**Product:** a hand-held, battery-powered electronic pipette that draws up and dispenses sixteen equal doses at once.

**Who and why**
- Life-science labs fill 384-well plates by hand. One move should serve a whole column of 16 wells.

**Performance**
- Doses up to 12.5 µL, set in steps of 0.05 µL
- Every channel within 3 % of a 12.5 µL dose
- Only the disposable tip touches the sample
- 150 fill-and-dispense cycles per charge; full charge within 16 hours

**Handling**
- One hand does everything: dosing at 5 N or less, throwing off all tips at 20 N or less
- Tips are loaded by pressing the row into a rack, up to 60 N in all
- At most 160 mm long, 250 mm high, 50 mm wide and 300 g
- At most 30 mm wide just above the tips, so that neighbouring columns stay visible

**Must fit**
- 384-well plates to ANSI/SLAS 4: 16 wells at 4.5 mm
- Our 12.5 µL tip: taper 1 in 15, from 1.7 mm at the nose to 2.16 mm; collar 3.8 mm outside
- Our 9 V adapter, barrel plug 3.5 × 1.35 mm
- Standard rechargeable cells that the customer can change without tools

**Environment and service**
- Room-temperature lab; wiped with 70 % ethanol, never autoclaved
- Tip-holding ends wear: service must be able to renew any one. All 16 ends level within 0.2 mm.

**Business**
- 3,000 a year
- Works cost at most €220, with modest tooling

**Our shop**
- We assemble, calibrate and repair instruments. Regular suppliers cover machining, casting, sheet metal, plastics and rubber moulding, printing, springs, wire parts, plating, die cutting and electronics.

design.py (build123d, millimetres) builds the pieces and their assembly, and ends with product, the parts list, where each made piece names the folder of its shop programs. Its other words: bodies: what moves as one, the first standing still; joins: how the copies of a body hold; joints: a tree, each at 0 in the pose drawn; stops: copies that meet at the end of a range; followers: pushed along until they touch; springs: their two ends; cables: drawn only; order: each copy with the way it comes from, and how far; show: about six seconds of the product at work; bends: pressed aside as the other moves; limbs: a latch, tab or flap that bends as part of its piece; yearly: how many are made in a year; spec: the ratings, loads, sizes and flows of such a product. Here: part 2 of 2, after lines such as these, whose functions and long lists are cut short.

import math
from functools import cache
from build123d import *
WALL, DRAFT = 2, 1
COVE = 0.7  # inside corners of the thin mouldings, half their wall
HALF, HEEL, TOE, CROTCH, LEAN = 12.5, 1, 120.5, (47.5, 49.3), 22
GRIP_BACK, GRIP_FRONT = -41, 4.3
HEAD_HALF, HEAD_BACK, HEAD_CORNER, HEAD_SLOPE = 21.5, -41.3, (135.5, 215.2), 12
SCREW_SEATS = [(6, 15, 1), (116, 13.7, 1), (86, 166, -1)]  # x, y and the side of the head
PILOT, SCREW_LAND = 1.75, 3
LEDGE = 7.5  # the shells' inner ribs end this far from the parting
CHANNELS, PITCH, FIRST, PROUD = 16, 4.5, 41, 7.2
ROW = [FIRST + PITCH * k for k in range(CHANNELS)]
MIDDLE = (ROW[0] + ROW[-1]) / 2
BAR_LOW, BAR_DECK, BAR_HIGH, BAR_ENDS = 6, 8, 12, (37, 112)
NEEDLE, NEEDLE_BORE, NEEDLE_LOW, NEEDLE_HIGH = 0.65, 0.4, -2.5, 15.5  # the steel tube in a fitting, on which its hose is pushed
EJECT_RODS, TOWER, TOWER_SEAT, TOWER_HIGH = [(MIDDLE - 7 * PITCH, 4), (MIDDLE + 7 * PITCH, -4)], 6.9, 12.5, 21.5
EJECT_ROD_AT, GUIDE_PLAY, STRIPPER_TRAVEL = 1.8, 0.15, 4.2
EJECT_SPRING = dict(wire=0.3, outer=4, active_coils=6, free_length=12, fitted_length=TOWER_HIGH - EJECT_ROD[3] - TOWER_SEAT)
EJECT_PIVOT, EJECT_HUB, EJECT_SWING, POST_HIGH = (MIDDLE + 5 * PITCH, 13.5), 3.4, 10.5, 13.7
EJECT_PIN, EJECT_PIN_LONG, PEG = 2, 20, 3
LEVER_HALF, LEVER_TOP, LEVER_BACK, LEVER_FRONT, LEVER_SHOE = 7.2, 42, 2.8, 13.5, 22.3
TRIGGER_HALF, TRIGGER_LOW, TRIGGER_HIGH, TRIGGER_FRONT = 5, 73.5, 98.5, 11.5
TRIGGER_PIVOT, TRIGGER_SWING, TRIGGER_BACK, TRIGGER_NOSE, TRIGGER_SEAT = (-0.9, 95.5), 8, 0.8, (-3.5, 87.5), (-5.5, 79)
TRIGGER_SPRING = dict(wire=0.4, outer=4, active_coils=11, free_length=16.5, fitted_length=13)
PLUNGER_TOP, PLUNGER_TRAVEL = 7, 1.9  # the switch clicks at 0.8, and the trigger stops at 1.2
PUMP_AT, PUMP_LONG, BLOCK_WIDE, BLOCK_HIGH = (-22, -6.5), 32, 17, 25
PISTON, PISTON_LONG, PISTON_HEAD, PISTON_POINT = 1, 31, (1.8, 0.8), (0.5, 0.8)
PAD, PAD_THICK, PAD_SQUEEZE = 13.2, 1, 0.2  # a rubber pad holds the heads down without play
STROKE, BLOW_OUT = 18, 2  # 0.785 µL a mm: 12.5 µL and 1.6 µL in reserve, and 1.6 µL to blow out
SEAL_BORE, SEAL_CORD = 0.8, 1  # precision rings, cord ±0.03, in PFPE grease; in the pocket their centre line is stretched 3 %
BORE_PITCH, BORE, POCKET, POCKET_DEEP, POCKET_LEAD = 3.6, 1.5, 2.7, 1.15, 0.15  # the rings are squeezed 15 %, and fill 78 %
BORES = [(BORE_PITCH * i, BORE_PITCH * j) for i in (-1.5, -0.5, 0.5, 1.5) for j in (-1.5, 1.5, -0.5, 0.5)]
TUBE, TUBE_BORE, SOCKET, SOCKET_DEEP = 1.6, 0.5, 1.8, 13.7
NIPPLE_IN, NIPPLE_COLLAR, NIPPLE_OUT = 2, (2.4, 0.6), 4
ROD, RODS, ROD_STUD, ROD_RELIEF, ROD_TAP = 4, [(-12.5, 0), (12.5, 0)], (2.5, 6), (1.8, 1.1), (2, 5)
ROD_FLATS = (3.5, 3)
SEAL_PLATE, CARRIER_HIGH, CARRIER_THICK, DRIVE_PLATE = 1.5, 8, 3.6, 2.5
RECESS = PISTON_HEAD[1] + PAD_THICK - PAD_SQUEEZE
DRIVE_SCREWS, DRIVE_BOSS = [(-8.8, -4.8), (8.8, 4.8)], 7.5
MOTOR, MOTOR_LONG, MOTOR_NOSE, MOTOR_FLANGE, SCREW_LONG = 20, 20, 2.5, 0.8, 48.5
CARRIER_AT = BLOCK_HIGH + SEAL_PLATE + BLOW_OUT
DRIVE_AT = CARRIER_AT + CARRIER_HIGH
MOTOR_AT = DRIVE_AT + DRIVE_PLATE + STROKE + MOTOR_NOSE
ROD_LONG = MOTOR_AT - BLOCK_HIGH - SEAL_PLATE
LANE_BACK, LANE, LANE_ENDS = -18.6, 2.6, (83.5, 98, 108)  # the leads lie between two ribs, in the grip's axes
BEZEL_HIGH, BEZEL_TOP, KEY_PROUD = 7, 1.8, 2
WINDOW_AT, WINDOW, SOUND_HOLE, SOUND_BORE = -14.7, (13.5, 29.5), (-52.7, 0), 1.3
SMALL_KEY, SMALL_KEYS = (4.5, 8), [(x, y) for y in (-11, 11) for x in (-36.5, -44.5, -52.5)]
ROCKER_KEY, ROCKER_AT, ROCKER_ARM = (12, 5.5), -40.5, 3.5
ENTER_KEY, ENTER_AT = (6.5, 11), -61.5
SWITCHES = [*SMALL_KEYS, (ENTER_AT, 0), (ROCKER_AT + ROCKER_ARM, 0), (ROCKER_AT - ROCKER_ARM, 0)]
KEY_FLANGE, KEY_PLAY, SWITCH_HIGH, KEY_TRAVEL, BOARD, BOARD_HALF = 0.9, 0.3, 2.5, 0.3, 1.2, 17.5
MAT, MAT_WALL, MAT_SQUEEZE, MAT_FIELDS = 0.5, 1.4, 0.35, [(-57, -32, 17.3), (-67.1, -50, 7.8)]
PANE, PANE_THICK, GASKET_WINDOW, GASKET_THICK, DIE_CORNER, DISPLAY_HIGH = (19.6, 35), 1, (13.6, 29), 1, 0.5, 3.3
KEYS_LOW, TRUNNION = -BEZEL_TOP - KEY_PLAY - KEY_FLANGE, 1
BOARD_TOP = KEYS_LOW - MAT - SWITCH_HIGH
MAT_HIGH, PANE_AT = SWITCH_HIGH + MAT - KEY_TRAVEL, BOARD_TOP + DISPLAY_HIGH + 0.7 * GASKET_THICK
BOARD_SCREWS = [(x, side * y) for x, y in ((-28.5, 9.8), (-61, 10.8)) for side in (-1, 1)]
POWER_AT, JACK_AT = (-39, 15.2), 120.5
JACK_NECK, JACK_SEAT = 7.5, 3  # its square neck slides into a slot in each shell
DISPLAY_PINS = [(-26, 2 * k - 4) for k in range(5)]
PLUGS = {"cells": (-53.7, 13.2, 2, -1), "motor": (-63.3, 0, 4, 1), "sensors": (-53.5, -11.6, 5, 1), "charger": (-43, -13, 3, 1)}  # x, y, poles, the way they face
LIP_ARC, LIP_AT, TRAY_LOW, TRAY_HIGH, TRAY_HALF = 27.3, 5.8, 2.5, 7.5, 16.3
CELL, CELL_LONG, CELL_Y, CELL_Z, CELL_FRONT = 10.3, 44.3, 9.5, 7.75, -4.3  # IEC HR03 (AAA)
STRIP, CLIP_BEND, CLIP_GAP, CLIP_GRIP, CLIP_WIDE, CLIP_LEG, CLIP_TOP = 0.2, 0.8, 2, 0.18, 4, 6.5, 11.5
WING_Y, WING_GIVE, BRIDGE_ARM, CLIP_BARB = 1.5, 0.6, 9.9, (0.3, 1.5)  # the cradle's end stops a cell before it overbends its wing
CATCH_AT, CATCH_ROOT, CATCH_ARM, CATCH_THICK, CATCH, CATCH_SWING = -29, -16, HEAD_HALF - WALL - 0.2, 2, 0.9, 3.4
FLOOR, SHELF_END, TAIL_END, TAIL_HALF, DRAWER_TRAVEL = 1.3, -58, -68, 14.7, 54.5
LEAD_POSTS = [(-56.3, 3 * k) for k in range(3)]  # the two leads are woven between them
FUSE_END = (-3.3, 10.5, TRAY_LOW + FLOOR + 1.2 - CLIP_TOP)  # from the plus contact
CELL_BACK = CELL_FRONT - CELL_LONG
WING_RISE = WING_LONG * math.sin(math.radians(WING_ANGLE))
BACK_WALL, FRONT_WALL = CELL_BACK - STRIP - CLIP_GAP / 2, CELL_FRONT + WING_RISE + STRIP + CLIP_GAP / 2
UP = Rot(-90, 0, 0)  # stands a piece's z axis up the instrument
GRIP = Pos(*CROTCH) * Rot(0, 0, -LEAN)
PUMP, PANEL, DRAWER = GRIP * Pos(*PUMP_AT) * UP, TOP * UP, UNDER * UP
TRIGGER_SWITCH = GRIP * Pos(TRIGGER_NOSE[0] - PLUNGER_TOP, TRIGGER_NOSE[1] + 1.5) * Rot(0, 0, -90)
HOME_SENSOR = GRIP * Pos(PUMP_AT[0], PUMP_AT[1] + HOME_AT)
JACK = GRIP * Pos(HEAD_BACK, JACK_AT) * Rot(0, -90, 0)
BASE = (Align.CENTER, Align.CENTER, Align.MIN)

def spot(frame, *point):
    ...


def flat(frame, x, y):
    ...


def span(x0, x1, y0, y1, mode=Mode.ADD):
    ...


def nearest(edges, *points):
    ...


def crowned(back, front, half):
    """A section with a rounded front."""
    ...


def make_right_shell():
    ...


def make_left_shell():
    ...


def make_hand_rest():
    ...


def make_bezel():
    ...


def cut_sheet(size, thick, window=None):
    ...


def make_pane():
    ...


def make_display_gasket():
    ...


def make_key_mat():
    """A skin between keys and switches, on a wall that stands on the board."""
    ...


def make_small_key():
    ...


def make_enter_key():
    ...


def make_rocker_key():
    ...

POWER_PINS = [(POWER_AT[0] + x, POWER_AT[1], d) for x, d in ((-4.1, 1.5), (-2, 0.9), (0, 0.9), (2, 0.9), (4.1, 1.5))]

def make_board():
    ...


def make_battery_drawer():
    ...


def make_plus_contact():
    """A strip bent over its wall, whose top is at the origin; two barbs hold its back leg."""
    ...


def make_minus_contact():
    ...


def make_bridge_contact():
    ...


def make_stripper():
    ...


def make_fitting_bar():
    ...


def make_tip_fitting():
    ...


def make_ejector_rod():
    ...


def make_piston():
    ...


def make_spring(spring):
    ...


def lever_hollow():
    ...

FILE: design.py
def make_ejector_lever():
    """In the grip's axes: blade, shoe, and two arms that reach forward to the pivot."""
    x, y = EJECT_PIVOT
    pivot, under = flat(GRIP.inverse(), x, y), -WALL - 0.08
    nose, waist, chin = (flat(GRIP.inverse(), *p) for p in ((MIDDLE - 1.6, POST_HIGH), (x - 9, POST_HIGH), (x - 1.3, y + 0.4 - EJECT_HUB)))
    with BuildPart() as lever:
        with BuildSketch() as side:
            Polygon((LEVER_BACK + 1.5, LEVER_TOP), (LEVER_BACK, LEVER_TOP - 6), (LEVER_BACK, -7), nose, waist, chin, (pivot[0] + 1.3, pivot[1] + EJECT_HUB - 0.4), (36, under),
                    (LEVER_SHOE + 1, under), (LEVER_SHOE + 1, 0), (LEVER_FRONT + 1, 0), (LEVER_FRONT + 1, LEVER_TOP), align=None)
            fillet(side.vertices().sort_by_distance((*nose, 0))[0], 3)
        extrude(amount=LEVER_HALF, taper=0.6, both=True)
        with Locations(pivot):
            Cylinder(EJECT_HUB, 2 * LEVER_HALF)
        for low, front in ((-0.1, LEVER_FRONT), (under - 0.08, LEVER_SHOE)):
            with BuildSketch(Plane(Pos(0, low) * UP)):
                span(front - 4, LEVER_SHOE + 2, -9, 9)
                add(crowned(0, front, LEVER_HALF), mode=Mode.SUBTRACT)
            extrude(amount=LEVER_TOP + 3, mode=Mode.SUBTRACT)
        add(lever_hollow(), mode=Mode.SUBTRACT)
        with Locations(pivot):
            Cylinder(EJECT_PIN / 2 + 0.1, 2 * HALF, mode=Mode.SUBTRACT)
    return lever.part


def trigger_hollow():
    """Two pockets from behind; the lower one seats the spring on a spigot."""
    seat = TRIGGER_SEAT[0] + TRIGGER_SPRING["fitted_length"]
    with BuildPart() as hollow:
        with BuildSketch(Plane.YZ.offset(-8)):
            span(TRIGGER_LOW + 1.7, TRIGGER_NOSE[1] - 0.8, 1.5 - TRIGGER_HALF, TRIGGER_HALF - 1.5)
            span(TRIGGER_NOSE[1] + 0.8, TRIGGER_HIGH - 1.5, 1.5 - TRIGGER_HALF, TRIGGER_HALF - 1.5)
        extrude(amount=seat + 8, taper=0.6)
        with BuildSketch():
            Polygon((seat, TRIGGER_SEAT[1] + 2.2), (seat + 1, TRIGGER_HIGH), (2.8, TRIGGER_HIGH), align=None)
        extrude(amount=TRIGGER_HALF, both=True, mode=Mode.SUBTRACT)
        fillet([e for e in hollow.edges() if e.center().X > -7], COVE + 0.1)
        with Locations(Location((seat, TRIGGER_SEAT[1], 0), (0, -90, 0))):
            Cone(1.45, 1.3, 2, align=BASE, mode=Mode.SUBTRACT)
    return hollow.part


def make_trigger():
    """In the grip's axes, with a lug inside the wall and a nose on the switch."""
    (x, y), (nose, at), lug = TRIGGER_PIVOT, TRIGGER_NOSE, GRIP_FRONT - WALL - 0.02
    with BuildPart() as trigger:
        with BuildSketch() as side:
            Polygon((TRIGGER_BACK, TRIGGER_LOW - 3.2), (lug, TRIGGER_LOW - 3.2), (lug, TRIGGER_LOW), (TRIGGER_FRONT, TRIGGER_LOW), (GRIP_FRONT + 0.7, TRIGGER_HIGH),
                    (x - 3, TRIGGER_HIGH), (x - 3, y - 3), (TRIGGER_BACK, y - 3), (TRIGGER_BACK, at + 1.2), (nose, at + 1.2), (nose, at - 1.2), (TRIGGER_BACK, at - 1.2), align=None)
            fillet(side.vertices().group_by(Axis.X)[0], 2)
            fillet(nearest(side.vertices(), (lug, TRIGGER_LOW), *[(TRIGGER_BACK, up) for up in (y - 3, at + 1.2, at - 1.2)]), COVE + 0.1)
        extrude(amount=TRIGGER_HALF, taper=0.6, both=True)
        fillet(nearest(trigger.edges(), *[(8.3, 86, z) for z in (-TRIGGER_HALF, TRIGGER_HALF)]), 3.8)
        add(trigger_hollow(), mode=Mode.SUBTRACT)
        with Locations(TRIGGER_PIVOT):
            Cylinder(PEG / 2 + 0.1, 2 * HALF, mode=Mode.SUBTRACT)
    return trigger.part


def make_cylinder_block():
    with BuildPart() as block:
        with BuildSketch():
            SlotOverall(PUMP_LONG, BLOCK_WIDE)
        extrude(amount=BLOCK_HIGH)
        with Locations(*[(x, y, BLOCK_HIGH) for x, y in BORES]):
            CounterBoreHole(BORE / 2, POCKET / 2, POCKET_DEEP)
            CounterSinkHole(POCKET / 2, POCKET / 2 + POCKET_LEAD, POCKET_DEEP, 90)
        with Locations(*BORES):
            Cylinder(SOCKET / 2, SOCKET_DEEP, align=BASE, mode=Mode.SUBTRACT)
        with Locations(*[(x, y, BLOCK_HIGH) for x, y in RODS]):
            Hole(ROD_STUD[0] / 2, ROD_STUD[1] + 2)
    return block.part


SEAL_PLATE_WIDE, CARRIER_WIDE = 2 * LEDGE - 0.5, 16
SEAL_PLATE_HOLES = [*[(x, y, 1.5) for x, y in BORES], *[(x, y, ROD_STUD[0] + 0.15) for x, y in RODS]]
DRIVE_PLATE_HOLES = [*[(x, y, 2.5) for x, y in DRIVE_SCREWS], *[(x, y, ROD + 0.6) for x, y in RODS]]


def pump_plate(wide, thick, holes):
    with BuildPart() as plate:
        with BuildSketch():
            SlotOverall(PUMP_LONG, wide)
            for x, y, d in holes:
                with Locations((x, y)):
                    Circle(d / 2, mode=Mode.SUBTRACT)
        extrude(amount=thick)
    return plate.part


def make_seal_plate():
    return pump_plate(SEAL_PLATE_WIDE, SEAL_PLATE, SEAL_PLATE_HOLES)


def make_drive_plate():
    return pump_plate(CARRIER_WIDE, DRIVE_PLATE, [*DRIVE_PLATE_HOLES, (0, 0, 2)])


def make_piston_carrier():
    with BuildPart() as carrier:
        with BuildSketch(Plane.XY.offset(CARRIER_HIGH)):
            SlotOverall(PUMP_LONG, CARRIER_WIDE)
        extrude(amount=-CARRIER_THICK, taper=-0.6)
        for places, d, long in ((RODS, 6.8, CARRIER_HIGH), (DRIVE_SCREWS, 4.4, DRIVE_BOSS)):
            with BuildSketch(Plane.XY.offset(CARRIER_HIGH)):
                with Locations(*places):
                    Circle(d / 2)
            extrude(amount=-long, taper=0.6)
        with Locations((0, 0, CARRIER_HIGH)):  # recess for heads and pad
            Box(PAD + 0.4, PAD + 0.4, 2 * RECESS, mode=Mode.SUBTRACT)
        with Locations(*[(x, y, CARRIER_HIGH) for x, y in BORES]):  # the pistons float sideways
            Hole(PISTON / 2 + 0.1)
        with Locations(*[(x, y, CARRIER_HIGH) for x, y in DRIVE_SCREWS]):
            Hole(PILOT / 2)
        with BuildSketch():  # one bush is round, the other a slot
            with Locations(RODS[0]):
                Circle(ROD / 2 + 0.08)
            with Locations(RODS[1]):
                SlotCenterToCenter(0.4, ROD + 0.16)
        extrude(amount=CARRIER_HIGH, mode=Mode.SUBTRACT)
    return carrier.part


def make_piston_pad():
    return cut_sheet((PAD, PAD), PAD_THICK)


def make_guide_rod():
    (stud, long), (neck, relief) = ROD_STUD, ROD_RELIEF
    with BuildPart() as rod:
        with BuildSketch(Plane.XZ):
            Polygon((0, -long), (stud / 2 - 0.35, -long), (stud / 2, 0.35 - long), (stud / 2, -relief), (neck / 2, -relief), (neck / 2, 0), (ROD / 2, 0),
                    (ROD / 2, ROD_LONG - 0.3), (ROD / 2 - 0.3, ROD_LONG), (0, ROD_LONG), align=None)
        revolve(axis=Axis.Z)
        with Locations((0, 0, ROD_LONG)):
            Hole(ROD_TAP[0] / 2, ROD_TAP[1] + 1)
            with GridLocations(0, ROD_FLATS[0] + 1, 1, 2):  # flats for a spanner, beyond the carrier's travel
                Box(ROD, 1, 2 * ROD_FLATS[1], mode=Mode.SUBTRACT)
    return rod.part


def make_air_tube(k):
    """The hose from bore k to fitting k, as it lies."""
    x, y = BORES[k]
    start, aside = -NIPPLE_COLLAR[1] - 0.3, 1 - k / 7.5 - y / 4
    with BuildPart() as tube:
        with BuildLine() as path:
            FilletPolyline(spot(PUMP, x, y, start), spot(PUMP, x, y, 0.6 * k - 18.5), (ROW[k], max(24.5 - 0.4 * k, 20.6), aside),
                           (ROW[k], NEEDLE_HIGH + 0.5, 0), (ROW[k], BAR_HIGH + 0.3, 0), radius=4)
        with BuildSketch(Plane(PUMP * Pos(x, y, start))):
            Circle(TUBE / 2)
            Circle(TUBE_BORE / 2, mode=Mode.SUBTRACT)
        sweep(path=path.line)
    return tube.part


# Bought parts
def make_fitting_tube():
    with BuildPart() as tube:
        with Locations((0, 0, NEEDLE_LOW)):
            Cylinder(NEEDLE / 2, NEEDLE_HIGH - NEEDLE_LOW, align=BASE)
        Hole(NEEDLE_BORE / 2)
    return tube.part


def make_hose_nipple():
    with BuildPart() as nipple:
        for d, end in ((SOCKET - 0.05, NIPPLE_IN), (NIPPLE_COLLAR[0], -NIPPLE_COLLAR[1]), (NEEDLE, -NIPPLE_OUT)):
            with BuildSketch():
                Circle(d / 2)
            extrude(amount=end)
        Hole(NEEDLE_BORE / 2)
    return nipple.part


def make_lever_pin():
    with BuildPart() as pin:
        Cylinder(EJECT_PIN / 2, EJECT_PIN_LONG, align=BASE)
        chamfer(pin.edges().filter_by(GeomType.CIRCLE), 0.2)
    return pin.part


def make_fuse():
    """From the back leg of the plus contact, along the shelf."""
    x, y, z = FUSE_END
    with BuildPart() as fuse:
        with BuildLine() as lead:
            FilletPolyline((-CLIP_GAP / 2 - STRIP, 0, z + 1.5), (x + 0.8, 0, z + 1.5), (x, 0.8, z), FUSE_END, radius=0.5)
        with BuildSketch(Plane(lead.line @ 0, z_dir=(1, 0, 0))):
            Circle(0.3)
        sweep(path=lead.line)
        with Locations(Location((x, y / 2, z), (90, 0, 0))):
            Cylinder(1.2, 7)
    return fuse.part


def make_motor():
    with BuildPart() as motor:
        with BuildSketch():
            SlotOverall(30, 7)
            with Locations(*RODS):
                Circle(1.15, mode=Mode.SUBTRACT)
        extrude(amount=MOTOR_FLANGE)
        Cylinder(MOTOR / 2, MOTOR_LONG, align=BASE)
        Cylinder(4, 2 * MOTOR_NOSE)
        with Locations(Rot(0, 0, 35) * Pos(MOTOR / 2, 0, MOTOR_LONG - 3)):  # terminals
            Box(3, 5, 4)
        Hole(1.8)
    return motor.part


def make_lead_screw():
    with BuildPart() as screw:
        Cylinder(1.75, SCREW_LONG, align=BASE)
        with Locations((0, 0, 0.15 - DRIVE_PLATE)):
            Cylinder(1, DRIVE_PLATE, align=BASE)
    return screw.part


def make_home_sensor():
    with BuildPart() as sensor:
        with BuildSketch(Plane.XZ):
            span(-11.5, 11.5, -LEDGE, 2 - LEDGE)
            span(-6.2, 6.2, -LEDGE, 2.5)
            span(-2.5, 2.5, -4, 3, Mode.SUBTRACT)
        extrude(amount=2.5, both=True)
        with Locations((-9, 0), (9, 0)):
            Hole(1)
    return sensor.part


def make_microswitch():
    with BuildPart() as case:
        with Locations((0, 1.75)):
            Box(12.8, 6.5, 5.8)
        with Locations(*[(x, -3.25) for x in (-5.08, 0, 5.08)]):
            Box(0.5, 3.5, 1.2)
        with Locations((-3.25, 0), (3.25, 0)):
            Hole(1)
        with Locations(Location((1.5, 4, 0), (90, 0, 0))):
            Cylinder(0.85, 4, mode=Mode.SUBTRACT)
    return case.part


def make_microswitch_plunger():
    return Location((1.5, PLUNGER_TOP, 0), (90, 0, 0)) * Cylinder(0.8, 3, align=BASE)


def make_key_switch():
    with BuildPart() as switch:
        Box(4.2, 3.2, 1.7, align=BASE)
        with Locations((0, 0, 1.7)):
            Hole(1.15, 0.5 + KEY_TRAVEL)
    return switch.part


def make_key_switch_button():
    return Pos(0, 0, 1.2) * Cylinder(1.1, SWITCH_HIGH - 1.2, align=BASE)


def make_power_switch():
    with BuildPart() as switch:
        with Locations((0, 0, -2.2)):
            Box(8.6, 4.5, 4.4)
        with Locations((0, 2.25, -2.2)):
            Box(4, 2, 1.6, mode=Mode.SUBTRACT)
        with Locations(*[(x - POWER_AT[0], 0) for x, y, d in POWER_PINS]):
            Box(0.4, 0.6, 2.6, align=BASE)
    return switch.part


def make_power_lever():
    return Pos(-1, 4.275, -2.2) * Box(2, 5.95, 1.5)


def make_display():
    with BuildPart() as display:
        with Locations((WINDOW_AT, 0)):
            Box(20, 34, DISPLAY_HIGH, align=BASE)
        for x, y in DISPLAY_PINS:
            with BuildSketch(Plane.XZ.offset(-y)):
                span(x - 0.2, x + 0.2, -BOARD - 1, 2)
                span(x, x + 2, 1.6, 2)
            extrude(amount=0.25, both=True)
    return display.part


def make_charging_socket():
    with BuildPart() as socket:
        Cylinder(6.25, 1.9, align=BASE)
        fillet(socket.edges().group_by(Axis.Z)[-1], 0.8)
        for wide, start, end in ((JACK_NECK, 0, -12), (JACK_NECK + 3, -JACK_SEAT - 0.25, -JACK_SEAT - 1.45)):  # square body, and a flange inside the wall
            with BuildSketch(Plane.XY.offset(start)):
                Rectangle(wide, wide)
            extrude(amount=end - start)
        chamfer(nearest(socket.edges(), *[(side * (JACK_NECK / 2 + 1.5), 0, -JACK_SEAT) for side in (-1, 1)]), 0.6)
        with BuildSketch(Plane.XY.offset(1.9)):
            Circle(1.95)
            Circle(0.65, mode=Mode.SUBTRACT)
        extrude(amount=-9, mode=Mode.SUBTRACT)
        with Locations((-2, 0, -14), (2, 0, -14)):
            Box(0.3, 1.6, 4)
    return socket.part


def make_cell():
    with BuildPart() as cell:
        Cylinder(CELL / 2, CELL_LONG - 1.2, align=BASE)
        chamfer(cell.edges().filter_by(GeomType.CIRCLE), 0.4)
        Cylinder(1.85, CELL_LONG, align=BASE)
    return cell.part


def make_screw(d, long, head, high):
    with BuildPart() as screw:
        Cylinder(head / 2, high, align=BASE)
        fillet(screw.edges().group_by(Axis.Z)[-1], 0.7)
        with Locations((0, 0, -long)):
            Cylinder(d / 2, long, align=BASE)
        with Locations((0, 0, high)):
            Box(2.2, 0.5, 2, mode=Mode.SUBTRACT)
            Box(0.5, 2.2, 2, mode=Mode.SUBTRACT)
    return screw.part


TILT = 3
POSE = Pos(0, 0, HALF - 0.07) * Rot(TILT, 0, 0)
AT_GRIP, AT_PUMP, AT_PANEL, AT_DRAWER, AT_SOLE = (POSE * frame for frame in (GRIP, PUMP, PANEL, DRAWER, UP))
AT_SWITCH = POSE * TRIGGER_SWITCH
AT_BOARD = AT_PANEL * Pos(0, 0, BOARD_TOP)
AT_KEYS = AT_PANEL * Pos(0, 0, KEYS_LOW)
AT_POWER = AT_BOARD * Pos(*POWER_AT, -BOARD)
AT_SWITCHES = [AT_BOARD * Pos(x, y) * Rot(0, 0, 0 if y else 90) for x, y in SWITCHES]
AT_SCREWS = [POSE * Pos(x, y, side * SCREW_LAND) * Rot(90 - 90 * side, 0, 0) for x, y, side in SCREW_SEATS]
AT_PLUS, AT_MINUS = (AT_DRAWER * Pos(BACK_WALL, -y, CLIP_TOP) for y in (CELL_Y, WING_Y))

if __name__ == "__main__":
    fitting, needle, nipple, piston, seal = make_tip_fitting(), make_fitting_tube(), make_hose_nipple(), make_piston(), Torus((SEAL_BORE + SEAL_CORD) / 2, SEAL_CORD / 2)
    guide_rod, ejector_rod, spring = make_guide_rod(), make_ejector_rod(), make_spring(EJECT_SPRING)
    key, switch, button, cell = make_small_key(), make_key_switch(), make_key_switch_button(), make_cell()
    long_screw, short_screw, motor_screw = make_screw(2.2, 9.5, 4.2, 1.8), make_screw(1.8, 5, 3.6, 1.5), make_screw(2, 5, 4, 1.6)
    assembly = Compound(children=[
        POSE * make_left_shell(),  # Left shell-1
        POSE * make_right_shell(),  # Right shell-1
        *[place * long_screw for place in AT_SCREWS],  # Shell screw
        AT_GRIP * make_hand_rest(),  # Hand rest-1
        AT_SOLE * make_fitting_bar(),  # Fitting bar-1
        *[AT_SOLE * Pos(x, 0) * fitting for x in ROW],  # Tip fitting
        *[AT_SOLE * Pos(x, 0) * needle for x in ROW],  # Fitting tube
        AT_SOLE * make_stripper(),  # Stripper-1
        *[AT_SOLE * Pos(x, y, EJECT_ROD_AT) * ejector_rod for x, y in EJECT_RODS],  # Ejector rod
        *[AT_SOLE * Pos(x, y, TOWER_SEAT) * spring for x, y in EJECT_RODS],  # Ejector spring
        AT_GRIP * make_ejector_lever(),  # Ejector lever-1
        POSE * Pos(*EJECT_PIVOT, -EJECT_PIN_LONG / 2) * make_lever_pin(),  # Lever pin-1
        AT_GRIP * make_trigger(),  # Trigger-1
        AT_GRIP * Pos(*TRIGGER_SEAT) * Rot(0, 90, 0) * make_spring(TRIGGER_SPRING),  # Trigger spring-1
        AT_SWITCH * make_microswitch(),  # Trigger switch-1
        AT_SWITCH * make_microswitch_plunger(),  # Trigger switch plunger-1
        AT_PUMP * make_cylinder_block(),  # Cylinder block-1
        *[AT_PUMP * Pos(x, y) * nipple for x, y in BORES],  # Hose nipple
        *[AT_PUMP * Pos(x, y, BLOCK_HIGH - POCKET_DEEP + SEAL_CORD / 2) * seal for x, y in BORES],  # Piston seal
        AT_PUMP * Pos(0, 0, BLOCK_HIGH) * make_seal_plate(),  # Seal plate-1
        *[AT_PUMP * Pos(x, y, BLOCK_HIGH + SEAL_PLATE) * guide_rod for x, y in RODS],  # Guide rod
        AT_PUMP * Pos(0, 0, CARRIER_AT) * make_piston_carrier(),  # Piston carrier-1
        *[AT_PUMP * Pos(x, y, DRIVE_AT - RECESS + PISTON_HEAD[1] - PISTON_LONG) * piston for x, y in BORES],  # Piston
        AT_PUMP * Pos(0, 0, DRIVE_AT - PAD_THICK) * make_piston_pad(),  # Piston pad-1
        AT_PUMP * Pos(0, 0, DRIVE_AT) * make_drive_plate(),  # Drive plate-1
        *[AT_PUMP * Pos(x, y, DRIVE_AT + DRIVE_PLATE) * long_screw for x, y in DRIVE_SCREWS],  # Drive screw
        AT_PUMP * Pos(0, 0, MOTOR_AT) * make_motor(),  # Stepper motor-1
        AT_PUMP * Pos(0, 0, DRIVE_AT + DRIVE_PLATE) * make_lead_screw(),  # Lead screw-1
        *[AT_PUMP * Pos(x, y, MOTOR_AT + MOTOR_FLANGE) * motor_screw for x, y in RODS],  # Motor screw
        POSE * HOME_SENSOR * make_home_sensor(),  # Home sensor-1
        POSE * make_air_tube(0),  # Air tube A-1
        POSE * make_air_tube(1),  # Air tube B-1
        POSE * make_air_tube(2),  # Air tube C-1
        POSE * make_air_tube(3),  # Air tube D-1
        POSE * make_air_tube(4),  # Air tube E-1
        POSE * make_air_tube(5),  # Air tube F-1
        POSE * make_air_tube(6),  # Air tube G-1
        POSE * make_air_tube(7),  # Air tube H-1
        POSE * make_air_tube(8),  # Air tube I-1
        POSE * make_air_tube(9),  # Air tube J-1
        POSE * make_air_tube(10),  # Air tube K-1
        POSE * make_air_tube(11),  # Air tube L-1
        POSE * make_air_tube(12),  # Air tube M-1
        POSE * make_air_tube(13),  # Air tube N-1
        POSE * make_air_tube(14),  # Air tube O-1
        POSE * make_air_tube(15),  # Air tube P-1
        AT_PANEL * make_bezel(),  # Bezel-1
        AT_PANEL * Pos(WINDOW_AT, 0, PANE_AT) * make_pane(),  # Pane-1
        AT_BOARD * Pos(WINDOW_AT, 0, DISPLAY_HIGH) * make_display_gasket(),  # Display gasket-1
        AT_BOARD * make_key_mat(),  # Key mat-1
        AT_KEYS * Pos(*SMALL_KEYS[0]) * key,  # Green key-1
        *[AT_KEYS * Pos(x, y) * key for x, y in SMALL_KEYS[1:]],  # Small key
        AT_KEYS * Pos(ENTER_AT, 0) * make_enter_key(),  # Enter key-1
        AT_KEYS * Pos(ROCKER_AT, 0) * make_rocker_key(),  # Rocker key-1
        AT_BOARD * Pos(0, 0, -BOARD) * make_board(),  # Board-1
        *[place * switch for place in AT_SWITCHES],  # Key switch
        *[place * button for place in AT_SWITCHES],  # Key switch button
        AT_BOARD * make_display(),  # Display-1
        AT_POWER * make_power_switch(),  # Power switch-1
        AT_POWER * make_power_lever(),  # Power switch lever-1
        *[AT_BOARD * Pos(x, y, -BOARD) * Rot(180, 0, 0) * short_screw for x, y in BOARD_SCREWS],  # Board screw
        POSE * JACK * make_charging_socket(),  # Charging socket-1
        AT_DRAWER * make_battery_drawer(),  # Battery drawer-1
        AT_PLUS * Rot(0, 0, 180) * make_plus_contact(),  # Plus contact-1
        AT_MINUS * Rot(0, 0, 180) * make_minus_contact(),  # Minus contact-1
        AT_DRAWER * Pos(FRONT_WALL, WING_Y, CLIP_TOP) * make_bridge_contact(),  # Bridge contact-1
        AT_PLUS * make_fuse(),  # Fuse-1
        AT_DRAWER * Pos(CELL_FRONT, -CELL_Y, CELL_Z) * Rot(0, -90, 0) * cell,  # Cell-1
        AT_DRAWER * Pos(CELL_BACK + WING_RISE, CELL_Y, CELL_Z) * Rot(0, 90, 0) * cell,  # Cell-2
    ])


def way(frame, *direction):
    return spot(frame, *direction) - frame.position


def copies(name, count):
    return [f"{name}-{k + 1}" for k in range(count)]


def put(names, frame, direction, travel):
    return {"put": [names] if isinstance(names, str) else names, "from": way(frame, *direction), "travel": travel}


def joint(name, kind, frame, at, axis, reach, **more):
    return {"name": name, "type": kind, "on": "frame", "moves": name, "at": spot(frame, *at), "axis": way(frame, *axis), "range": reach, **more}


def made(name, material, finish, **more):
    return {name: {"folder": name.lower().replace(" ", "_"), "material": material, "finish": finish, **more}}


def bought(names, what, material, finish, grams, **more):
    return {name: {"bought": what, "material": material, "finish": finish, "grams": grams, **more} for name in names}


def thread(male, d, pitch, start, end, at=(0, 0)):
    return {"male": male, "d": d, "pitch": pitch, "from": [*at, start], "to": [*at, end]}


def wire(colour, plug, pole, *points, in_drawer=0):
    """A lead from a terminal, through some points, to its pole of a plug under the board."""
    x, y, poles, side = PLUGS[plug]
    points = [*points, *[spot(AT_BOARD, x + side * dx, y + side * 1.2 * (pole - (poles - 1) / 2), -BOARD - down) for dx, down in ((-3, 2), (1.9, 0.3))]]
    ways = [(points[min(k + 1, len(points) - 1)] - points[max(k - 1, 0)]).normalized() for k in range(len(points))]
    return {"d": 0.8, "finish": f"{colour} plastic", "through": [["drawer" if k < in_drawer else "frame", p, w] for k, (p, w) in enumerate(zip(points, ways))]}


def act(name, grip, at, by, curve, **move):
    ends = {"from": curve[0][0], "to": curve[-1][0]} if "joint" in move else {}
    return {"act": name, **move, **ends, "grip": grip, "at": at, "hold": "Right shell-1", "by": by, "curve": curve, "source": "worked"}


def up_the_neck(k):
    """Nine leads lie three by three between the ribs of the left shell, and rise behind the drawer."""
    x, z = LANE_BACK + 0.5 + 0.8 * (k % 3), 0.8 * (k // 3) - 10
    return *[spot(AT_GRIP, x, y, z) for y in LANE_ENDS[1:]], spot(AT_DRAWER, -66 + k % 3, -z - 1, 0), spot(AT_DRAWER, -66 + k % 3, -z - 3, 14)


def over_the_shelf(k):
    """A lead is woven between the posts, and hangs in a loop that pays out with the drawer."""
    x, z = LEAD_POSTS[0][0], TRAY_LOW + FLOOR + 1 + k
    return [spot(AT_DRAWER, *p) for p in ((x + 1.5, 1.5, z), (x - 1.2, 1.6, z), (x - 1.6, 3.8, z), (x + 1.2, 4.6, z), (x + 1.2, 7.6, z),
                                          (x - 6, 4 - k, z - 2), (x - 11, 1 - k, -9), (x - 14, -k, -12), (x - 15, -k, -4), (x - 7, 2 - k, 11))]


UPWARD, DOWNWARD = (0, 0, 1), (0, 0, -1)
WHITE, GREY = "#eeeee4 plastic", "#8f928c plastic"
TUBES = [f"Air tube {row}" for row in "ABCDEFGHIJKLMNOP"]
HOSES, CONTACTS = [f"{tube}-1" for tube in TUBES], ["Plus contact-1", "Minus contact-1", "Bridge contact-1"]
FITTINGS, NEEDLES, NIPPLES, PISTONS, SEALS = (copies(name, CHANNELS) for name in ("Tip fitting", "Fitting tube", "Hose nipple", "Piston", "Piston seal"))
KEYS, KEY_SWITCHES, BUTTONS = ["Green key-1", *copies("Small key", 5), "Enter key-1"], copies("Key switch", 9), copies("Key switch button", 9)
KEY_JOINTS = ["program key", *[f"key {k}" for k in range(2, 7)], "enter key"]
ROCK = math.degrees(KEY_TRAVEL / (ROCKER_ARM + 1.1))
DOME = [[0, 0.3], [0.18, 2.8], [0.26, 1.7], [KEY_TRAVEL, 3.5]]
CATCHES, CAPS = [("left catch", 1), ("right catch", -1)], [("upper cap", 1), ("lower cap", -1)]
SNAP_SWITCH = "snap-action switch, long-stroke pin plunger, solder lugs, 0.8 mm to the click, 1.9 mm in all, 0.75 N, 1 A 30 V"
MOTOR_NAME = "linear stepper motor 20 mm, non-captive, bipolar 5 V 1.7 W, 0.0127 mm a step, 35 N"

product = {
    "name": "Cordless 16-channel electronic pipette, 12.5 µL",
    "yearly": 3000,
    "pieces": {
        **made("Left shell", "PC-ABS", WHITE), **made("Right shell", "PC-ABS", WHITE), **made("Bezel", "PC-ABS", WHITE),
        **made("Battery drawer", "PC-ABS", WHITE), **made("Hand rest", "ABS", "#7d1a17 plastic"),
        **made("Trigger", "acetal (POM)", GREY), **made("Ejector lever", "acetal (POM)", GREY), **made("Stripper", "PBT-GF30", "#949692 plastic"),
        **made("Small key", "ABS", GREY), **made("Enter key", "ABS", GREY), **made("Rocker key", "ABS", GREY),
        **made("Green key", "ABS", "#0d7560 plastic", folder="small_key"),
        **made("Key mat", "silicone", "light grey rubber"), **made("Pane", "PC", "clear"), **made("Display gasket", "foam", "black rubber"),
        **made("Piston pad", "silicone", "light grey rubber"),
        **made("Fitting bar", "PBT-GF30", "black plastic"), **made("Tip fitting", "PEEK", "black plastic"),
        **made("Ejector rod", "stainless steel 304", "stainless steel"), **made("Ejector spring", "stainless steel 304", "stainless steel"),
        **made("Trigger spring", "stainless steel 304", "stainless steel"),
        **made("Cylinder block", "aluminium 6061-T6", "anodised aluminium", threads=[thread(False, ROD_STUD[0], 0.45, BLOCK_HIGH, BLOCK_HIGH - ROD_STUD[1], at) for at in RODS]),
        **made("Guide rod", "stainless steel 303", "stainless steel", threads=[thread(True, ROD_STUD[0], 0.45, -ROD_STUD[1], -ROD_RELIEF[1])]),
        **made("Piston", "stainless steel 316", "stainless steel"), **made("Piston carrier", "acetal (POM)", "black plastic"),
        **made("Seal plate", "stainless steel 304", "stainless steel"), **made("Drive plate", "stainless steel 304", "stainless steel"),
        **made("Plus contact", "spring steel", "nickel", flexible=True), **made("Minus contact", "spring steel", "nickel", flexible=True),
        **made("Bridge contact", "spring steel", "nickel", flexible=True),
        **made("Board", "FR4", "green"),
        "Shell screw": {"bought": "TAPPING 2.2x9.5"}, "Drive screw": {"bought": "TAPPING 2.2x9.5"},
        **bought(["Board screw"], "thread-forming screw for plastics 1.8 x 5, blunt, cross recess", "steel", "zinc steel", 0.18, threads=[thread(True, 1.8, -0.6, 0, -5)]),
        "Motor screw": {"bought": "ISO7045 M2x5"}, "Lever pin": {"bought": "ISO2338 2x20"}, "Piston seal": {"bought": "ORING 0.8x1", "material": "rubber FKM"},
        "Cell": {"bought": "CELL AAA", "finish": "#3f8a4a plastic", "grams": 10},  # nickel-metal hydride, 1.2 V 300 mAh
        **bought(["Stepper motor"], MOTOR_NAME, "steel", "zinc steel", 30),
        **bought(["Lead screw"], MOTOR_NAME, "stainless steel 303", "stainless steel", 3.5, threads=[thread(True, 2, 0.4, 0.15 - DRIVE_PLATE, 0)]),
        **bought(TUBES, "polyurethane microbore hose 1.6 x 0.5, 85 Shore A", "rubber PU", "clear", 0.2, flexible=True, tube=TUBE),
        **bought(["Fitting tube"], "hypodermic tube 23 G thin wall, 0.65 x 0.4, cut to 18", "stainless steel 304", "stainless steel", 0.03),
        **bought(["Hose nipple"], "bond-in nipple with collar for 0.5 hose, shank 1.75, bore 0.4", "stainless steel 303", "stainless steel", 0.06),
        **bought(["Fuse"], "resettable fuse (PTC), wire ended, holds 1.5 A, 15 V", "epoxy", "yellow plastic", 0.15),
        **bought(["Home sensor"], "slotted optical sensor 5 V 5 mA, 5 mm gap", "PC", "black plastic", 0.8),
        **bought(["Trigger switch"], SNAP_SWITCH, "pbt", "black plastic", 0.45), **bought(["Trigger switch plunger"], SNAP_SWITCH, "pbt", "red plastic", 0.01),
        **bought(["Key switch", "Key switch button"], "tactile switch 4.2 x 3.2 x 2.5, surface mount, 2.6 N", "pa6", "black plastic", 0.03),
        **bought(["Power switch", "Power switch lever"], "slide switch SPDT, 8.6 x 4.4, 2 mm travel, lever 5, right angle", "pom", "black plastic", 0.2),
        **bought(["Display"], "LCD, 8 x 2 characters, chip on glass, 34 x 20, I2C, 5 V 1 mA", "glass", "#343c3a plastic", 4.5),
        **bought(["Charging socket"], "slide-in charging jack, square neck, 1.3 pin, 12 V 1 A", "pa6", "black plastic", 1.3)},  # for an adapter of 9 V; 8 to 12 V do
    "bodies": {
        "frame": [],
        "pistons": ["Lead screw-1", "Drive plate-1", "Piston carrier-1", "Piston pad-1", *copies("Drive screw", 2), *PISTONS],
        "ejector": ["Ejector lever-1"], "stripper": ["Stripper-1", *copies("Ejector rod", 2)],
        "trigger": ["Trigger-1"], "trigger switch": ["Trigger switch plunger-1"], "power": ["Power switch lever-1"],
        "drawer": ["Battery drawer-1", *CONTACTS, "Fuse-1", *copies("Cell", 2)],
        **{name: [key, button] for name, key, button in zip(KEY_JOINTS, KEYS, BUTTONS)},  # a key presses its button through the mat
        "rocker": ["Rocker key-1"], "volume up": [BUTTONS[7]], "volume down": [BUTTONS[8]]},
    "joins": [
        ["Hand rest-1", "Right shell-1", "snap"], ["Hand rest-1", "Left shell-1", "snap"],
        *[[fitting, "Fitting bar-1", "press"] for fitting in FITTINGS], *[[rod, "Stripper-1", "press"] for rod in copies("Ejector rod", 2)],
        *[[fitting, needle, "overmould"] for fitting, needle in zip(FITTINGS, NEEDLES)], *[[nipple, "Cylinder block-1", "glue"] for nipple in NIPPLES],
        *[[hose, end, "press"] for hose, *ends in zip(HOSES, NEEDLES, NIPPLES) for end in ends],
        ["Lead screw-1", "Drive plate-1", "glue"],  # screwed in with thread lock, as are the motor's screws
        *[[rod, screw, "glue"] for rod, screw in zip(copies("Guide rod", 2), copies("Motor screw", 2))],
        ["Pane-1", "Bezel-1", "glue"], ["Display gasket-1", "Display-1", "glue"], ["Fuse-1", "Plus contact-1", "solder"],
        *[[part, "Board-1", "solder"] for part in (*KEY_SWITCHES, "Display-1", "Power switch-1")],
        *[[contact, "Battery drawer-1", "clamp"] for contact in CONTACTS]],
    "joints": [
        joint("pistons", "slide", AT_PUMP, (0, 0, DRIVE_AT), UPWARD, [-BLOW_OUT, STROKE], holds_by=["Stepper motor-1", "Lead screw-1"]),
        joint("ejector", "hinge", POSE, EJECT_PIVOT, UPWARD, [0, EJECT_SWING]),
        joint("stripper", "slide", AT_SOLE, (MIDDLE, 0, BAR_DECK), DOWNWARD, [0, STRIPPER_TRAVEL]),
        joint("trigger", "hinge", AT_GRIP, TRIGGER_PIVOT, DOWNWARD, [0, TRIGGER_SWING]),
        joint("trigger switch", "slide", AT_GRIP, TRIGGER_NOSE, (-1, 0, 0), [0, PLUNGER_TRAVEL]),
        joint("power", "slide", AT_POWER, (-1, 2, -2.2), (1, 0, 0), [0, 2], holds_by=["Power switch-1", "Power switch lever-1"]),
        joint("drawer", "slide", AT_DRAWER, (0, 0, CELL_Z), (1, 0, 0), [0, DRAWER_TRAVEL], holds_by=["left catch", "Left shell-1"]),  # both catches hold it
        *[joint(name, "slide", AT_KEYS, at, DOWNWARD, [0, KEY_TRAVEL]) for name, at in zip([*KEY_JOINTS, "volume up", "volume down"], SWITCHES)],
        joint("rocker", "hinge", AT_KEYS, (ROCKER_AT, 0), (0, 1, 0), [-ROCK, ROCK])],

    "stops": [
        {"joint": "pistons", "at": -BLOW_OUT, "between": ["Piston carrier-1", "Seal plate-1"]},
        {"joint": "pistons", "at": STROKE, "between": ["Drive plate-1", "Stepper motor-1"]},
        {"joint": "ejector", "at": EJECT_SWING, "between": ["Ejector lever-1", "Left shell-1"]},
        {"joint": "trigger", "at": 0, "between": ["Trigger-1", "Left shell-1"]},
        {"joint": "trigger", "at": TRIGGER_SWING, "between": ["Trigger-1", "Left shell-1"]},
        {"joint": "drawer", "at": 0, "between": ["Battery drawer-1", "Left shell-1"]},
        {"joint": "drawer", "at": DRAWER_TRAVEL, "between": ["Battery drawer-1", "Left shell-1"]}],
    "followers": [
        {"joint": "stripper", "between": ["Stripper-1", "Ejector lever-1"], "toward": -1},
        {"joint": "trigger switch", "between": ["Trigger switch plunger-1", "Trigger-1"], "toward": -1},
        *[{"joint": name, "between": [name, "Rocker key-1"], "toward": -1} for name, side in CAPS],
        {"joint": "volume up", "between": [BUTTONS[7], "upper cap"], "toward": -1},
        {"joint": "volume down", "between": [BUTTONS[8], "lower cap"], "toward": -1},
        *[{"joint": name, "between": [name, shell], "toward": -1} for (name, side), shell in zip(CATCHES, ("Left shell-1", "Right shell-1"))]],
    "limbs": [
        *[{"name": name, "of": "Battery drawer-1", "at": spot(AT_DRAWER, CATCH_ROOT, side * (CATCH_ARM - CATCH_THICK / 2), TRAY_HIGH), "axis": way(AT_DRAWER, 0, 0, side), "range": [0, CATCH_SWING],
           "box": list(zip((CATCH_AT - 3, CATCH_ROOT), sorted((side * (TRAY_HALF + 0.7), side * HEAD_HALF)), (TRAY_LOW - 0.2, TRAY_HIGH + 0.2)))} for name, side in CATCHES],
        *[{"name": name, "of": "Key mat-1", "at": spot(AT_KEYS, ROCKER_AT + side * MAT_WALL / 2, 0, -MAT), "axis": way(AT_KEYS, 0, side, 0), "range": [0, 1.5 * ROCK],
           "box": list(zip(sorted((ROCKER_AT + side, ROCKER_AT + side * ROCKER_KEY[0] / 2)), (-2.5, 2.5), (MAT_HIGH - MAT - 0.1, SWITCH_HIGH + MAT + 0.1)))} for name, side in CAPS]],
    "bends": [["Key mat-1", key] for key in (*KEYS, "Rocker key-1")],
    "springs": [
        *[{"copy": name, "from": ["frame", spot(AT_SOLE, x, y, TOWER_SEAT)], "to": ["stripper", spot(AT_SOLE, x, y, TOWER_SEAT + EJECT_SPRING["fitted_length"])]}
          for name, (x, y) in zip(copies("Ejector spring", 2), EJECT_RODS)],
        {"copy": "Trigger spring-1", "from": ["frame", spot(AT_GRIP, *TRIGGER_SEAT)], "to": ["trigger", spot(AT_GRIP * Pos(*TRIGGER_SEAT), TRIGGER_SPRING["fitted_length"], 0)]}],
    "cables": [
        *[wire(colour, "motor", k, spot(AT_PUMP * Rot(0, 0, 35), MOTOR / 2 + 0.8, 1.5 - k, MOTOR_AT + MOTOR_LONG - 1), spot(AT_GRIP, 0.9 * k - 14.8, 77, -4.5),
               spot(AT_GRIP, 0.8 * k - 15.3, 83, -4.7), spot(AT_GRIP, 0.8 * k - 17.8, 89, -8), *up_the_neck(k)) for k, colour in enumerate(("red", "blue", "green", "brown"))],
        *[wire(colour, "sensors", k, spot(POSE * HOME_SENSOR, 4 + 0.9 * k, 2.5, -2), spot(AT_GRIP, 0.8 * k - 17.9, 87, -5), *up_the_neck(4 + k))
          for k, colour in enumerate(("orange", "black", "white"))],
        *[wire("yellow", "sensors", 3 + k, spot(AT_SWITCH, 5.08 - 5.08 * k, -5), spot(AT_GRIP, -16.8, 87 + 4 * k, -3), *up_the_neck(7 + k)) for k in range(2)],
        wire("red", "cells", 0, spot(AT_PLUS, *FUSE_END), *over_the_shelf(0), in_drawer=6),
        wire("black", "cells", 1, spot(AT_MINUS, -CLIP_GAP / 2 - STRIP, 0, -3), *over_the_shelf(1), in_drawer=6),
        *[wire(colour, "charger", 2 * k, spot(POSE * JACK, 2 - 4 * k, 0, -16), spot(AT_DRAWER, -67, -6 - k, 3), spot(AT_DRAWER, -60, -9 - k, 15)) for k, colour in enumerate(("red", "black"))]],
    "order": [
        {"group": "pump", "steps": [
            {"put": ["Cylinder block-1"]}, put(NIPPLES, AT_PUMP, DOWNWARD, 8), put(SEALS, AT_PUMP, UPWARD, 5), put("Seal plate-1", AT_PUMP, UPWARD, 5),
            put(copies("Guide rod", 2), AT_PUMP, UPWARD, 10), put("Piston carrier-1", AT_PUMP, UPWARD, 35), put(PISTONS, AT_PUMP, UPWARD, 60),
            put("Piston pad-1", AT_PUMP, UPWARD, 30), put("Drive plate-1", AT_PUMP, UPWARD, 30), put(copies("Drive screw", 2), AT_PUMP, UPWARD, 35),
            put(["Stepper motor-1", "Lead screw-1"], AT_PUMP, UPWARD, 25), put(copies("Motor screw", 2), AT_PUMP, UPWARD, 35)]},
        *[{"group": fitting, "steps": [{"put": [needle]}, put(fitting, AT_SOLE, DOWNWARD, 20)]} for fitting, needle in zip(FITTINGS, NEEDLES)],
        {"group": "foot", "steps": [
            {"put": ["Fitting bar-1"]}, *[put(f"@{fitting}", AT_SOLE, DOWNWARD, 12) for fitting in FITTINGS], put("Stripper-1", AT_SOLE, DOWNWARD, 25),
            put(copies("Ejector spring", 2), AT_SOLE, UPWARD, 12), put(copies("Ejector rod", 2), AT_SOLE, UPWARD, 25)]},
        {"group": "works", "steps": [  # built and tested for leaks on the bench
            {"put": ["@pump"]}, *[put(hose, AT_PUMP, DOWNWARD, 4) for hose in HOSES[::-1]], put("@foot", AT_SOLE, DOWNWARD, 15),
            put("Ejector lever-1", AT_SOLE, (0.15, 0, 1), 30), put("Lever pin-1", POSE, UPWARD, 25)]},
        {"group": "board", "steps": [
            {"put": ["Board-1"]}, put(KEY_SWITCHES + BUTTONS, AT_PANEL, UPWARD, 5), put("Display-1", AT_PANEL, UPWARD, 8),
            put(["Power switch-1", "Power switch lever-1"], AT_PANEL, DOWNWARD, 8), put(["Display gasket-1", "Key mat-1"], AT_PANEL, UPWARD, 8)]},
        {"group": "keypad", "steps": [
            {"put": ["Bezel-1"]}, put(["Pane-1", *KEYS, "Rocker key-1"], AT_PANEL, DOWNWARD, 18), put("@board", AT_PANEL, DOWNWARD, 15), put(copies("Board screw", 4), AT_PANEL, DOWNWARD, 12)]},
        {"group": "drawer", "steps": [
            {"put": ["Battery drawer-1"]}, put(CONTACTS, AT_DRAWER, UPWARD, 10), put("Fuse-1", AT_DRAWER, UPWARD, 10),
            put(copies("Cell", 2), AT_DRAWER, UPWARD, 15)]},  # minus end first, against its wing
        {"put": ["Left shell-1"]},
        put(["Home sensor-1", "Trigger switch-1", "Trigger switch plunger-1"], POSE, UPWARD, 25), put("@works", POSE, UPWARD, 25),
        put("Trigger-1", POSE, UPWARD, 20), put("Trigger spring-1", POSE, UPWARD, 20),
        put("Charging socket-1", POSE, UPWARD, 20), put("@drawer", POSE, UPWARD, 45),
        {"put": ["@keypad"], "path": [way(POSE, 0, 0, 2), way(AT_PANEL, 0, 0, 20)]},
        put("Right shell-1", POSE, UPWARD, 45), put(copies("Shell screw", 2), POSE, UPWARD, 22), put("Shell screw-3", POSE, DOWNWARD, 22),
        put("Hand rest-1", POSE, (-1, 0, 0), 55)],
    "show": [
        {"move": {"power": 2}, "seconds": 0.4}, {"move": {"enter key": KEY_TRAVEL}, "seconds": 0.2}, {"move": {"enter key": 0, "trigger": TRIGGER_SWING}, "seconds": 0.4},
        {"move": {"trigger": 0, "pistons": 16}, "seconds": 2}, {"move": {"trigger": TRIGGER_SWING}, "seconds": 0.4},
        {"move": {"trigger": 0, "pistons": -BLOW_OUT}, "seconds": 2.2}, {"move": {"pistons": 0}, "seconds": 0.4},
        {"move": {"ejector": EJECT_SWING}, "seconds": 0.9}, {"move": {"ejector": 0}, "seconds": 0.7}],
    "spec": {
        "size": [142, 223, 45], "grams": 265, "volts": 2.4, "watts": 2, "range_c": [15, 40],
        "mates": [["Fitting bar-1", "pitch 4.5"]], "wetted": ["Tip fitting-1"], "meets": ["water", "ethanol"],  # only vapour and splashes reach a fitting, the sample stays in the tip
        "work": [{"drive": "pistons", "by": "motor", "out": "pistons", "travel": STROKE + BLOW_OUT, "newtons": 15, "rated": 35},
                 {"drive": "ejector", "by": "hand", "out": "stripper", "travel": STRIPPER_TRAVEL, "newtons": 30}],
        "loads": [{"on": "Fitting bar-1", "newtons": 60, "way": way(AT_SOLE, *UPWARD), "at": spot(AT_SOLE, MIDDLE, 0, BAR_LOW)}, {"joint": "ejector", "newtons": 30}],
        "flows": [{"of": "air", "bar": 0.1, "bore": 0.4, "in": spot(AT_PUMP, *BORES[k], NIPPLE_IN + 0.3), "out": spot(AT_SOLE, ROW[k], 0, 0.5 - PROUD)} for k in (0, CHANNELS - 1)],
        "acts": [
            act("lift", "Right shell-1", spot(AT_GRIP, -20, 60, HALF), ["weight"], [[0, 0], [2, 2.6], [100, 2.6]], mate="bench"),
            act("switch on", "Power switch lever-1", spot(AT_POWER, -1, 7.25, -2.2), ["detent of the bought switch"], [[0, 0], [0.7, 3], [1.2, 0.5], [2, 3]], joint="power"),
            act("key press", "Enter key-1", spot(AT_PANEL, ENTER_AT, 0, KEY_PROUD), ["dome of the bought switch"], DOME, joint="enter key"),
            act("set volume", "Rocker key-1", spot(AT_PANEL, ROCKER_AT + 4.5, 0, KEY_PROUD), ["dome of the bought switch"], [[x / KEY_TRAVEL * ROCK, f] for x, f in DOME], joint="rocker"),
            act("load 16 tips", "Right shell-1", spot(AT_GRIP, -20, 60, HALF), ["tip collars on the tapers"], [[0, 0], [1.5, 10], [2.5, 35], [3, 60]], mate="12.5 µL tips in their rack"),
            act("pull trigger", "Trigger-1", spot(AT_GRIP, (TRIGGER_FRONT + GRIP_FRONT) / 2 + 0.3, (TRIGGER_LOW + TRIGGER_HIGH) / 2), ["Trigger spring-1", "snap of the bought switch"],
                [[0, 0], [0.1, 2.2], [5.2, 3.7], [5.4, 3.5], [TRIGGER_SWING, 4.2]], joint="trigger"),
            act("tip eject", "Ejector lever-1", spot(AT_GRIP, LEVER_FRONT, LEVER_TOP - 8), ["Ejector spring-1", "Ejector spring-2", "tip collars on the tapers"],
                [[0, 0], [0.2, 1], [2.5, 1.3], [3.2, 15], [4.1, 1.5], [5, 10], [5.8, 1.6], [EJECT_SWING, 2]], joint="ejector"),
            act("drawer", "Battery drawer-1", spot(AT_DRAWER, 1.3, 0, -0.4), [["Battery drawer-1", "Left shell-1"], ["Battery drawer-1", "Right shell-1"]],
                [[0, 0], [0.6, 12], [1.2, 2], [28, 2], [31, 0.2], [DRAWER_TRAVEL, 0.2]], joint="drawer"),
            act("plug in charger", "Right shell-1", spot(POSE * JACK, 0, 0, 1.9), ["contact of the bought socket"], [[0, 0], [3, 8], [8, 5], [9, 12]], mate="barrel plug 3.5 x 1.35")]},  # one hand grips the plug
}
